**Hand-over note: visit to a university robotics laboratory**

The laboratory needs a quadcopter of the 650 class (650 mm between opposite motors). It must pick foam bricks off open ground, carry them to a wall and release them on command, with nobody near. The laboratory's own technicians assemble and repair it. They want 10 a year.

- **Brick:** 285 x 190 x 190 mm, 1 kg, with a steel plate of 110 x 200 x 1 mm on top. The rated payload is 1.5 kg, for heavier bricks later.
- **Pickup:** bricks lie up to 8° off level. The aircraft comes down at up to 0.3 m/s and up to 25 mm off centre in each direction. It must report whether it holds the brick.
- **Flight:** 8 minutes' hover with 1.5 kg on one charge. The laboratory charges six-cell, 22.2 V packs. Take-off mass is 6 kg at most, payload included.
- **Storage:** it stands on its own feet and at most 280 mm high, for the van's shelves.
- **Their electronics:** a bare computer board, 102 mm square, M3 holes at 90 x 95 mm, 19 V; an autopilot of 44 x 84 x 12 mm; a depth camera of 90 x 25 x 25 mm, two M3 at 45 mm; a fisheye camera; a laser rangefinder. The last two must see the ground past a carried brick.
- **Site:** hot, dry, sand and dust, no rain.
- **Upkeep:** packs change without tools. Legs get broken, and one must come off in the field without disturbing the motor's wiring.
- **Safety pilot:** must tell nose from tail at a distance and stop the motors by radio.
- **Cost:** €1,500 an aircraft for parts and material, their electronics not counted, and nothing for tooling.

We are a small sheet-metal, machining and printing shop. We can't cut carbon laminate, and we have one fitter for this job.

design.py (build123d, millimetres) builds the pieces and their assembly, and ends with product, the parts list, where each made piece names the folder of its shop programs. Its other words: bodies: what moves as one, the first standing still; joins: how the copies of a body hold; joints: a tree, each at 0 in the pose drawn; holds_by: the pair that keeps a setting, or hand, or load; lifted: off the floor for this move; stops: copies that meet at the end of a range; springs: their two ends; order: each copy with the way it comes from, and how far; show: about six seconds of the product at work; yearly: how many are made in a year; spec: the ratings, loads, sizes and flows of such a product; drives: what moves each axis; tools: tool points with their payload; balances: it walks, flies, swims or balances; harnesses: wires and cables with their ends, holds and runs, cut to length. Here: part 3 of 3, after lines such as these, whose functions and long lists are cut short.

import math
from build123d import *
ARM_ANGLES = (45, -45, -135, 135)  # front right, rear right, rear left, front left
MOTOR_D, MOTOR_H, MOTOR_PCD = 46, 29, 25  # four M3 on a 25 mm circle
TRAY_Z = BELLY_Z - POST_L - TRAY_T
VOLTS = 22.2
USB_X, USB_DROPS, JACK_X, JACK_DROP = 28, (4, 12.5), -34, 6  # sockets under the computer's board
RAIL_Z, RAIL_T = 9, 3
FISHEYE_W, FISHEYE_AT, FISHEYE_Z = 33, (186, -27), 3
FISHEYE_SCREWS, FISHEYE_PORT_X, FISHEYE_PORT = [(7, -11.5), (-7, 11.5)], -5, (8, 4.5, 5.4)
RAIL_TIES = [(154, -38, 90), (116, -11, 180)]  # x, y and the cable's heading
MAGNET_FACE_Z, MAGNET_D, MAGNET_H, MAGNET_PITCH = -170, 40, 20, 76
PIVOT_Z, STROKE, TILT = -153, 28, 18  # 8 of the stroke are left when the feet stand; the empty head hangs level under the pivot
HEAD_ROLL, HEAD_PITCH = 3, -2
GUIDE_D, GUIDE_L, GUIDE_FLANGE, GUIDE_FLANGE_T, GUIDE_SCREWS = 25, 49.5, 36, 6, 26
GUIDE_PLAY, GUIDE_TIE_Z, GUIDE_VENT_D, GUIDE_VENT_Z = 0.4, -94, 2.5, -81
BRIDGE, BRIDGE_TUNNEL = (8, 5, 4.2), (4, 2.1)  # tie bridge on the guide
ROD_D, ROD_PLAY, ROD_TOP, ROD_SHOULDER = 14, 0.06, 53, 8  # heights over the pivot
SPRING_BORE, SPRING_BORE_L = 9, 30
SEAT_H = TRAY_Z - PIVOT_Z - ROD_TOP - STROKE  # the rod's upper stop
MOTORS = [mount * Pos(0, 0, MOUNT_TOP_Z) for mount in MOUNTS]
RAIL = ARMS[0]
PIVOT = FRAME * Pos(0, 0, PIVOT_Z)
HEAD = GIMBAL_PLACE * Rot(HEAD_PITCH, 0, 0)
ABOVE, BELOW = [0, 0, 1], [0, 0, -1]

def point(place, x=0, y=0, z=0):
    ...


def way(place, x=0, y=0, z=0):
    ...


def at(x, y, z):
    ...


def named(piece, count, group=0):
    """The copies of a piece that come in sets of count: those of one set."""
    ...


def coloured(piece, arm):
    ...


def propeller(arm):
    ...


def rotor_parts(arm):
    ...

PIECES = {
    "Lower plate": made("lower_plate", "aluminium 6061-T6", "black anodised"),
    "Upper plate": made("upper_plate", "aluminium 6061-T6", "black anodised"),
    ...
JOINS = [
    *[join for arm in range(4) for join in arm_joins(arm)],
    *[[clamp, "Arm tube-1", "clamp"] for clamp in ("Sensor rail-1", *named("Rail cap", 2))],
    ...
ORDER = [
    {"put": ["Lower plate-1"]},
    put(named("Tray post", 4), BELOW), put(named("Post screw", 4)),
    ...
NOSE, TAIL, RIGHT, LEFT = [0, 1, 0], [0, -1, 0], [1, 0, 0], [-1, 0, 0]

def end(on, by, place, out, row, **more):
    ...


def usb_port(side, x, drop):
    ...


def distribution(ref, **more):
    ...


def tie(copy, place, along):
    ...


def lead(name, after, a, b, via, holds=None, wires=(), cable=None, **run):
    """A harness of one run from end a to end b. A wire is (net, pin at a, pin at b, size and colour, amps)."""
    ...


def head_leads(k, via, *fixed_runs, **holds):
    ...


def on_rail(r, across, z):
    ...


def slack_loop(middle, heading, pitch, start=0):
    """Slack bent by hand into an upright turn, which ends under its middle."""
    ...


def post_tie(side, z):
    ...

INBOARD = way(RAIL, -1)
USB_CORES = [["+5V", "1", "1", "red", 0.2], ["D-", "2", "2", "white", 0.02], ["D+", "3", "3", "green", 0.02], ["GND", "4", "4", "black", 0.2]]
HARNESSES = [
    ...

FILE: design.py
    lead("Fisheye cable", "Guard post-1",
         end("Fisheye camera-1", "JST GH 4", on_rail(FISHEYE_AT[0] + FISHEYE_PORT_X, FISHEYE_AT[1] - FISHEYE_W / 2, FISHEYE_Z + FISHEYE_PORT[2] / 2),
             way(RAIL, y=-1), INBOARD), usb_port(1, USB_X, USB_DROPS[0]),
         [58, on_rail(177, -58, 7), on_rail(167, -62, 10), on_rail(157, -56, 13), "outer",
          125, on_rail(153, -26, 14), on_rail(146, -18, 14), *slack_loop(on_rail(130, RAIL_TIES[1][1], 26), ARM_ANGLES[0], 5), "inner",
          102, at(70, 74, 24), at(55, 98, 42), at(40, 106, 50)],
         {name: tie("Sensor rail-1", on_rail(x, y, RAIL_Z + RAIL_T + 1.7), way(RAIL * Rot(0, 0, heading), 1))
          for name, (x, y, heading) in zip(("outer", "inner"), RAIL_TIES)},
         cable={"kind": "USB cable, high speed, screened twisted pair, black", "d": 2.4, "cores": USB_CORES}, dressed=True),
    lead("Gripper supply", "Tray screw-1", distribution("J9"), {"board": "Gripper board-1", "ref": "J1"},
         [78, at(23, -86, -5), at(36, -82, -18), at(43, -60, -26), "post", 56, at(48, -50, -66), at(44, -41, -77)], {"post": post_tie(1, -42)},
         [("VMAG", 1, 1, "AWG22 silicone red", 2.8), ("GND", 2, 2, "AWG22 silicone black", 2.8)], cover="braid"),
    lead("Gripper data", "Tray screw-1", usb_port(-1, -USB_X, USB_DROPS[1]), {"board": "Gripper board-1", "ref": "J2"},
         [108, at(-31, -82, 30), at(-39, -81, -4), at(-43, -62, -22), "post", 83, at(-53, -58, -60), at(-55, -49, -75)], {"post": post_tie(-1, -38)},
         cable={"kind": "USB cable", "d": 2.4, "cores": USB_CORES[1:]}),
    head_leads(0, ["guide", 70, at(-19, 20, -101), at(-25, 22, -119), at(-14, 24, -136)],
               ["board", 140, at(9, -25, -98), at(12, -18, -103), at(15, -10, -102), at(17, -5, -95), *slack_loop(at(29, 19, -86), 0, 30, 90), "guide"],
               guide=tie("Gripper guide-1", at(0, GUIDE_D / 2 + BRIDGE[2] + 2, GUIDE_TIE_Z), LEFT)),
    head_leads(1, ["board", 78, at(-10, -32, -98), at(-22, -30, -116), at(-16, -24, -134)]),
]


def flying(turns, seconds, **gripper):
    return {"move": {**{f"rotor {arm + 1}": 360 * turns * (-1) ** arm for arm in range(4)}, **gripper}, "seconds": seconds, "steady": True}


product = {
    "name": "Brick-carrying quadcopter 650",
    "yearly": 10,
    "pieces": PIECES,
    "bodies": {
        "frame": ["Lower plate-1"],
        **{f"rotor {arm + 1}": [*rotor_parts(arm), propeller(arm), f"Propeller cap-{arm + 1}", *named("Propeller screw", 2, arm)] for arm in range(4)},
        "rod": ["Slide rod-1"],
        "gimbal": ["Gimbal ring-1", "Roll pin-1", *named("Pitch screw", 2)],
        "head": ["Magnet bar-1", "Brick-1", "Brick plate-1",
                 *[copy for piece in ("Electromagnet", "Electromagnet coil", "Magnet screw", "Hall sensor") for copy in named(piece, 2)]],
    },
    "joins": JOINS,
    "joints": [
        *[{"name": f"rotor {arm + 1}", "type": "hinge", "on": "frame", "moves": f"rotor {arm + 1}", "at": point(MOTORS[arm], z=MOTOR_H / 2), "axis": ABOVE} for arm in range(4)],
        {"name": "slide", "type": "slide", "on": "frame", "moves": "rod", "at": point(PIVOT), "axis": ABOVE, "range": [0, STROKE]},
        # In the last 4 mm of the stroke the guide's mouth limits the tilt, to 10 degrees at the top.
        {"name": "roll", "type": "hinge", "on": "rod", "moves": "gimbal", "at": point(PIVOT), "axis": [0, 1, 0],
         "range": [-TILT - HEAD_ROLL, TILT - HEAD_ROLL], "holds_by": "load", "lifted": True},
        {"name": "pitch", "type": "hinge", "on": "gimbal", "moves": "head", "at": point(PIVOT), "axis": way(HEAD, 1),
         "range": [-TILT - HEAD_PITCH, TILT - HEAD_PITCH], "holds_by": "load", "lifted": True},
    ],
    "stops": [
        {"joint": "slide", "at": 0, "between": ["Slide rod-1", "Gripper guide-1"]},
        {"joint": "slide", "at": STROKE, "between": ["Slide rod-1", "Spring seat-1"]},
        *[{"joint": "roll", "at": end - HEAD_ROLL, "between": ["Gimbal ring-1", "Slide rod-1"]} for end in (-TILT, TILT)],
        *[{"joint": "pitch", "at": end - HEAD_PITCH, "between": ["Magnet bar-1", "Gimbal ring-1"]} for end in (-TILT, TILT)],
    ],
    "springs": [{"copy": "Gripper spring-1", "from": ["frame", at(0, 0, TRAY_Z - SEAT_H)], "to": ["rod", point(PIVOT, z=ROD_TOP - SPRING_BORE_L)]}],
    # 320 rpm a volt is 0.03 N m an ampere: 10 A without end, 15 A at full throttle, which is 6,000 rpm and 20 N of thrust.
    "drives": [{"joint": f"rotor {arm + 1}", "by": [f"Stator core-{arm + 1}", f"Magnet ring-{arm + 1}"], "rated": 0.3, "peak": 0.45, "speed": 36000} for arm in range(4)],
    "tools": [{"on": "Magnet bar-1", "at": point(HEAD, z=MAGNET_FACE_Z - PIVOT_Z), "payload_kg": 1.5}],
    "balances": True,
    "harnesses": HARNESSES,
    "order": ORDER,
    "show": [flying(3, 1.2, slide=STROKE - 2, roll=-HEAD_ROLL, pitch=-HEAD_PITCH), flying(6, 1.2, slide=0),
             flying(9, 1.2, roll=-14, pitch=-8), flying(12, 1.2, roll=8, pitch=12), flying(15, 1.2, roll=0, pitch=0)],
    # The loads are the rated payload at the 1.6 g of full thrust, and that thrust on a nose arm and a tail arm.
    "spec": {"grams": 3500, "volts": VOLTS,
             "loads": [{"on": "Magnet bar-1", "newtons": 24, "way": BELOW},
                       *[{"on": coloured("motor mount", arm), "newtons": 20, "way": ABOVE, "at": point(MOTORS[arm])} for arm in (0, 1)]]},
}
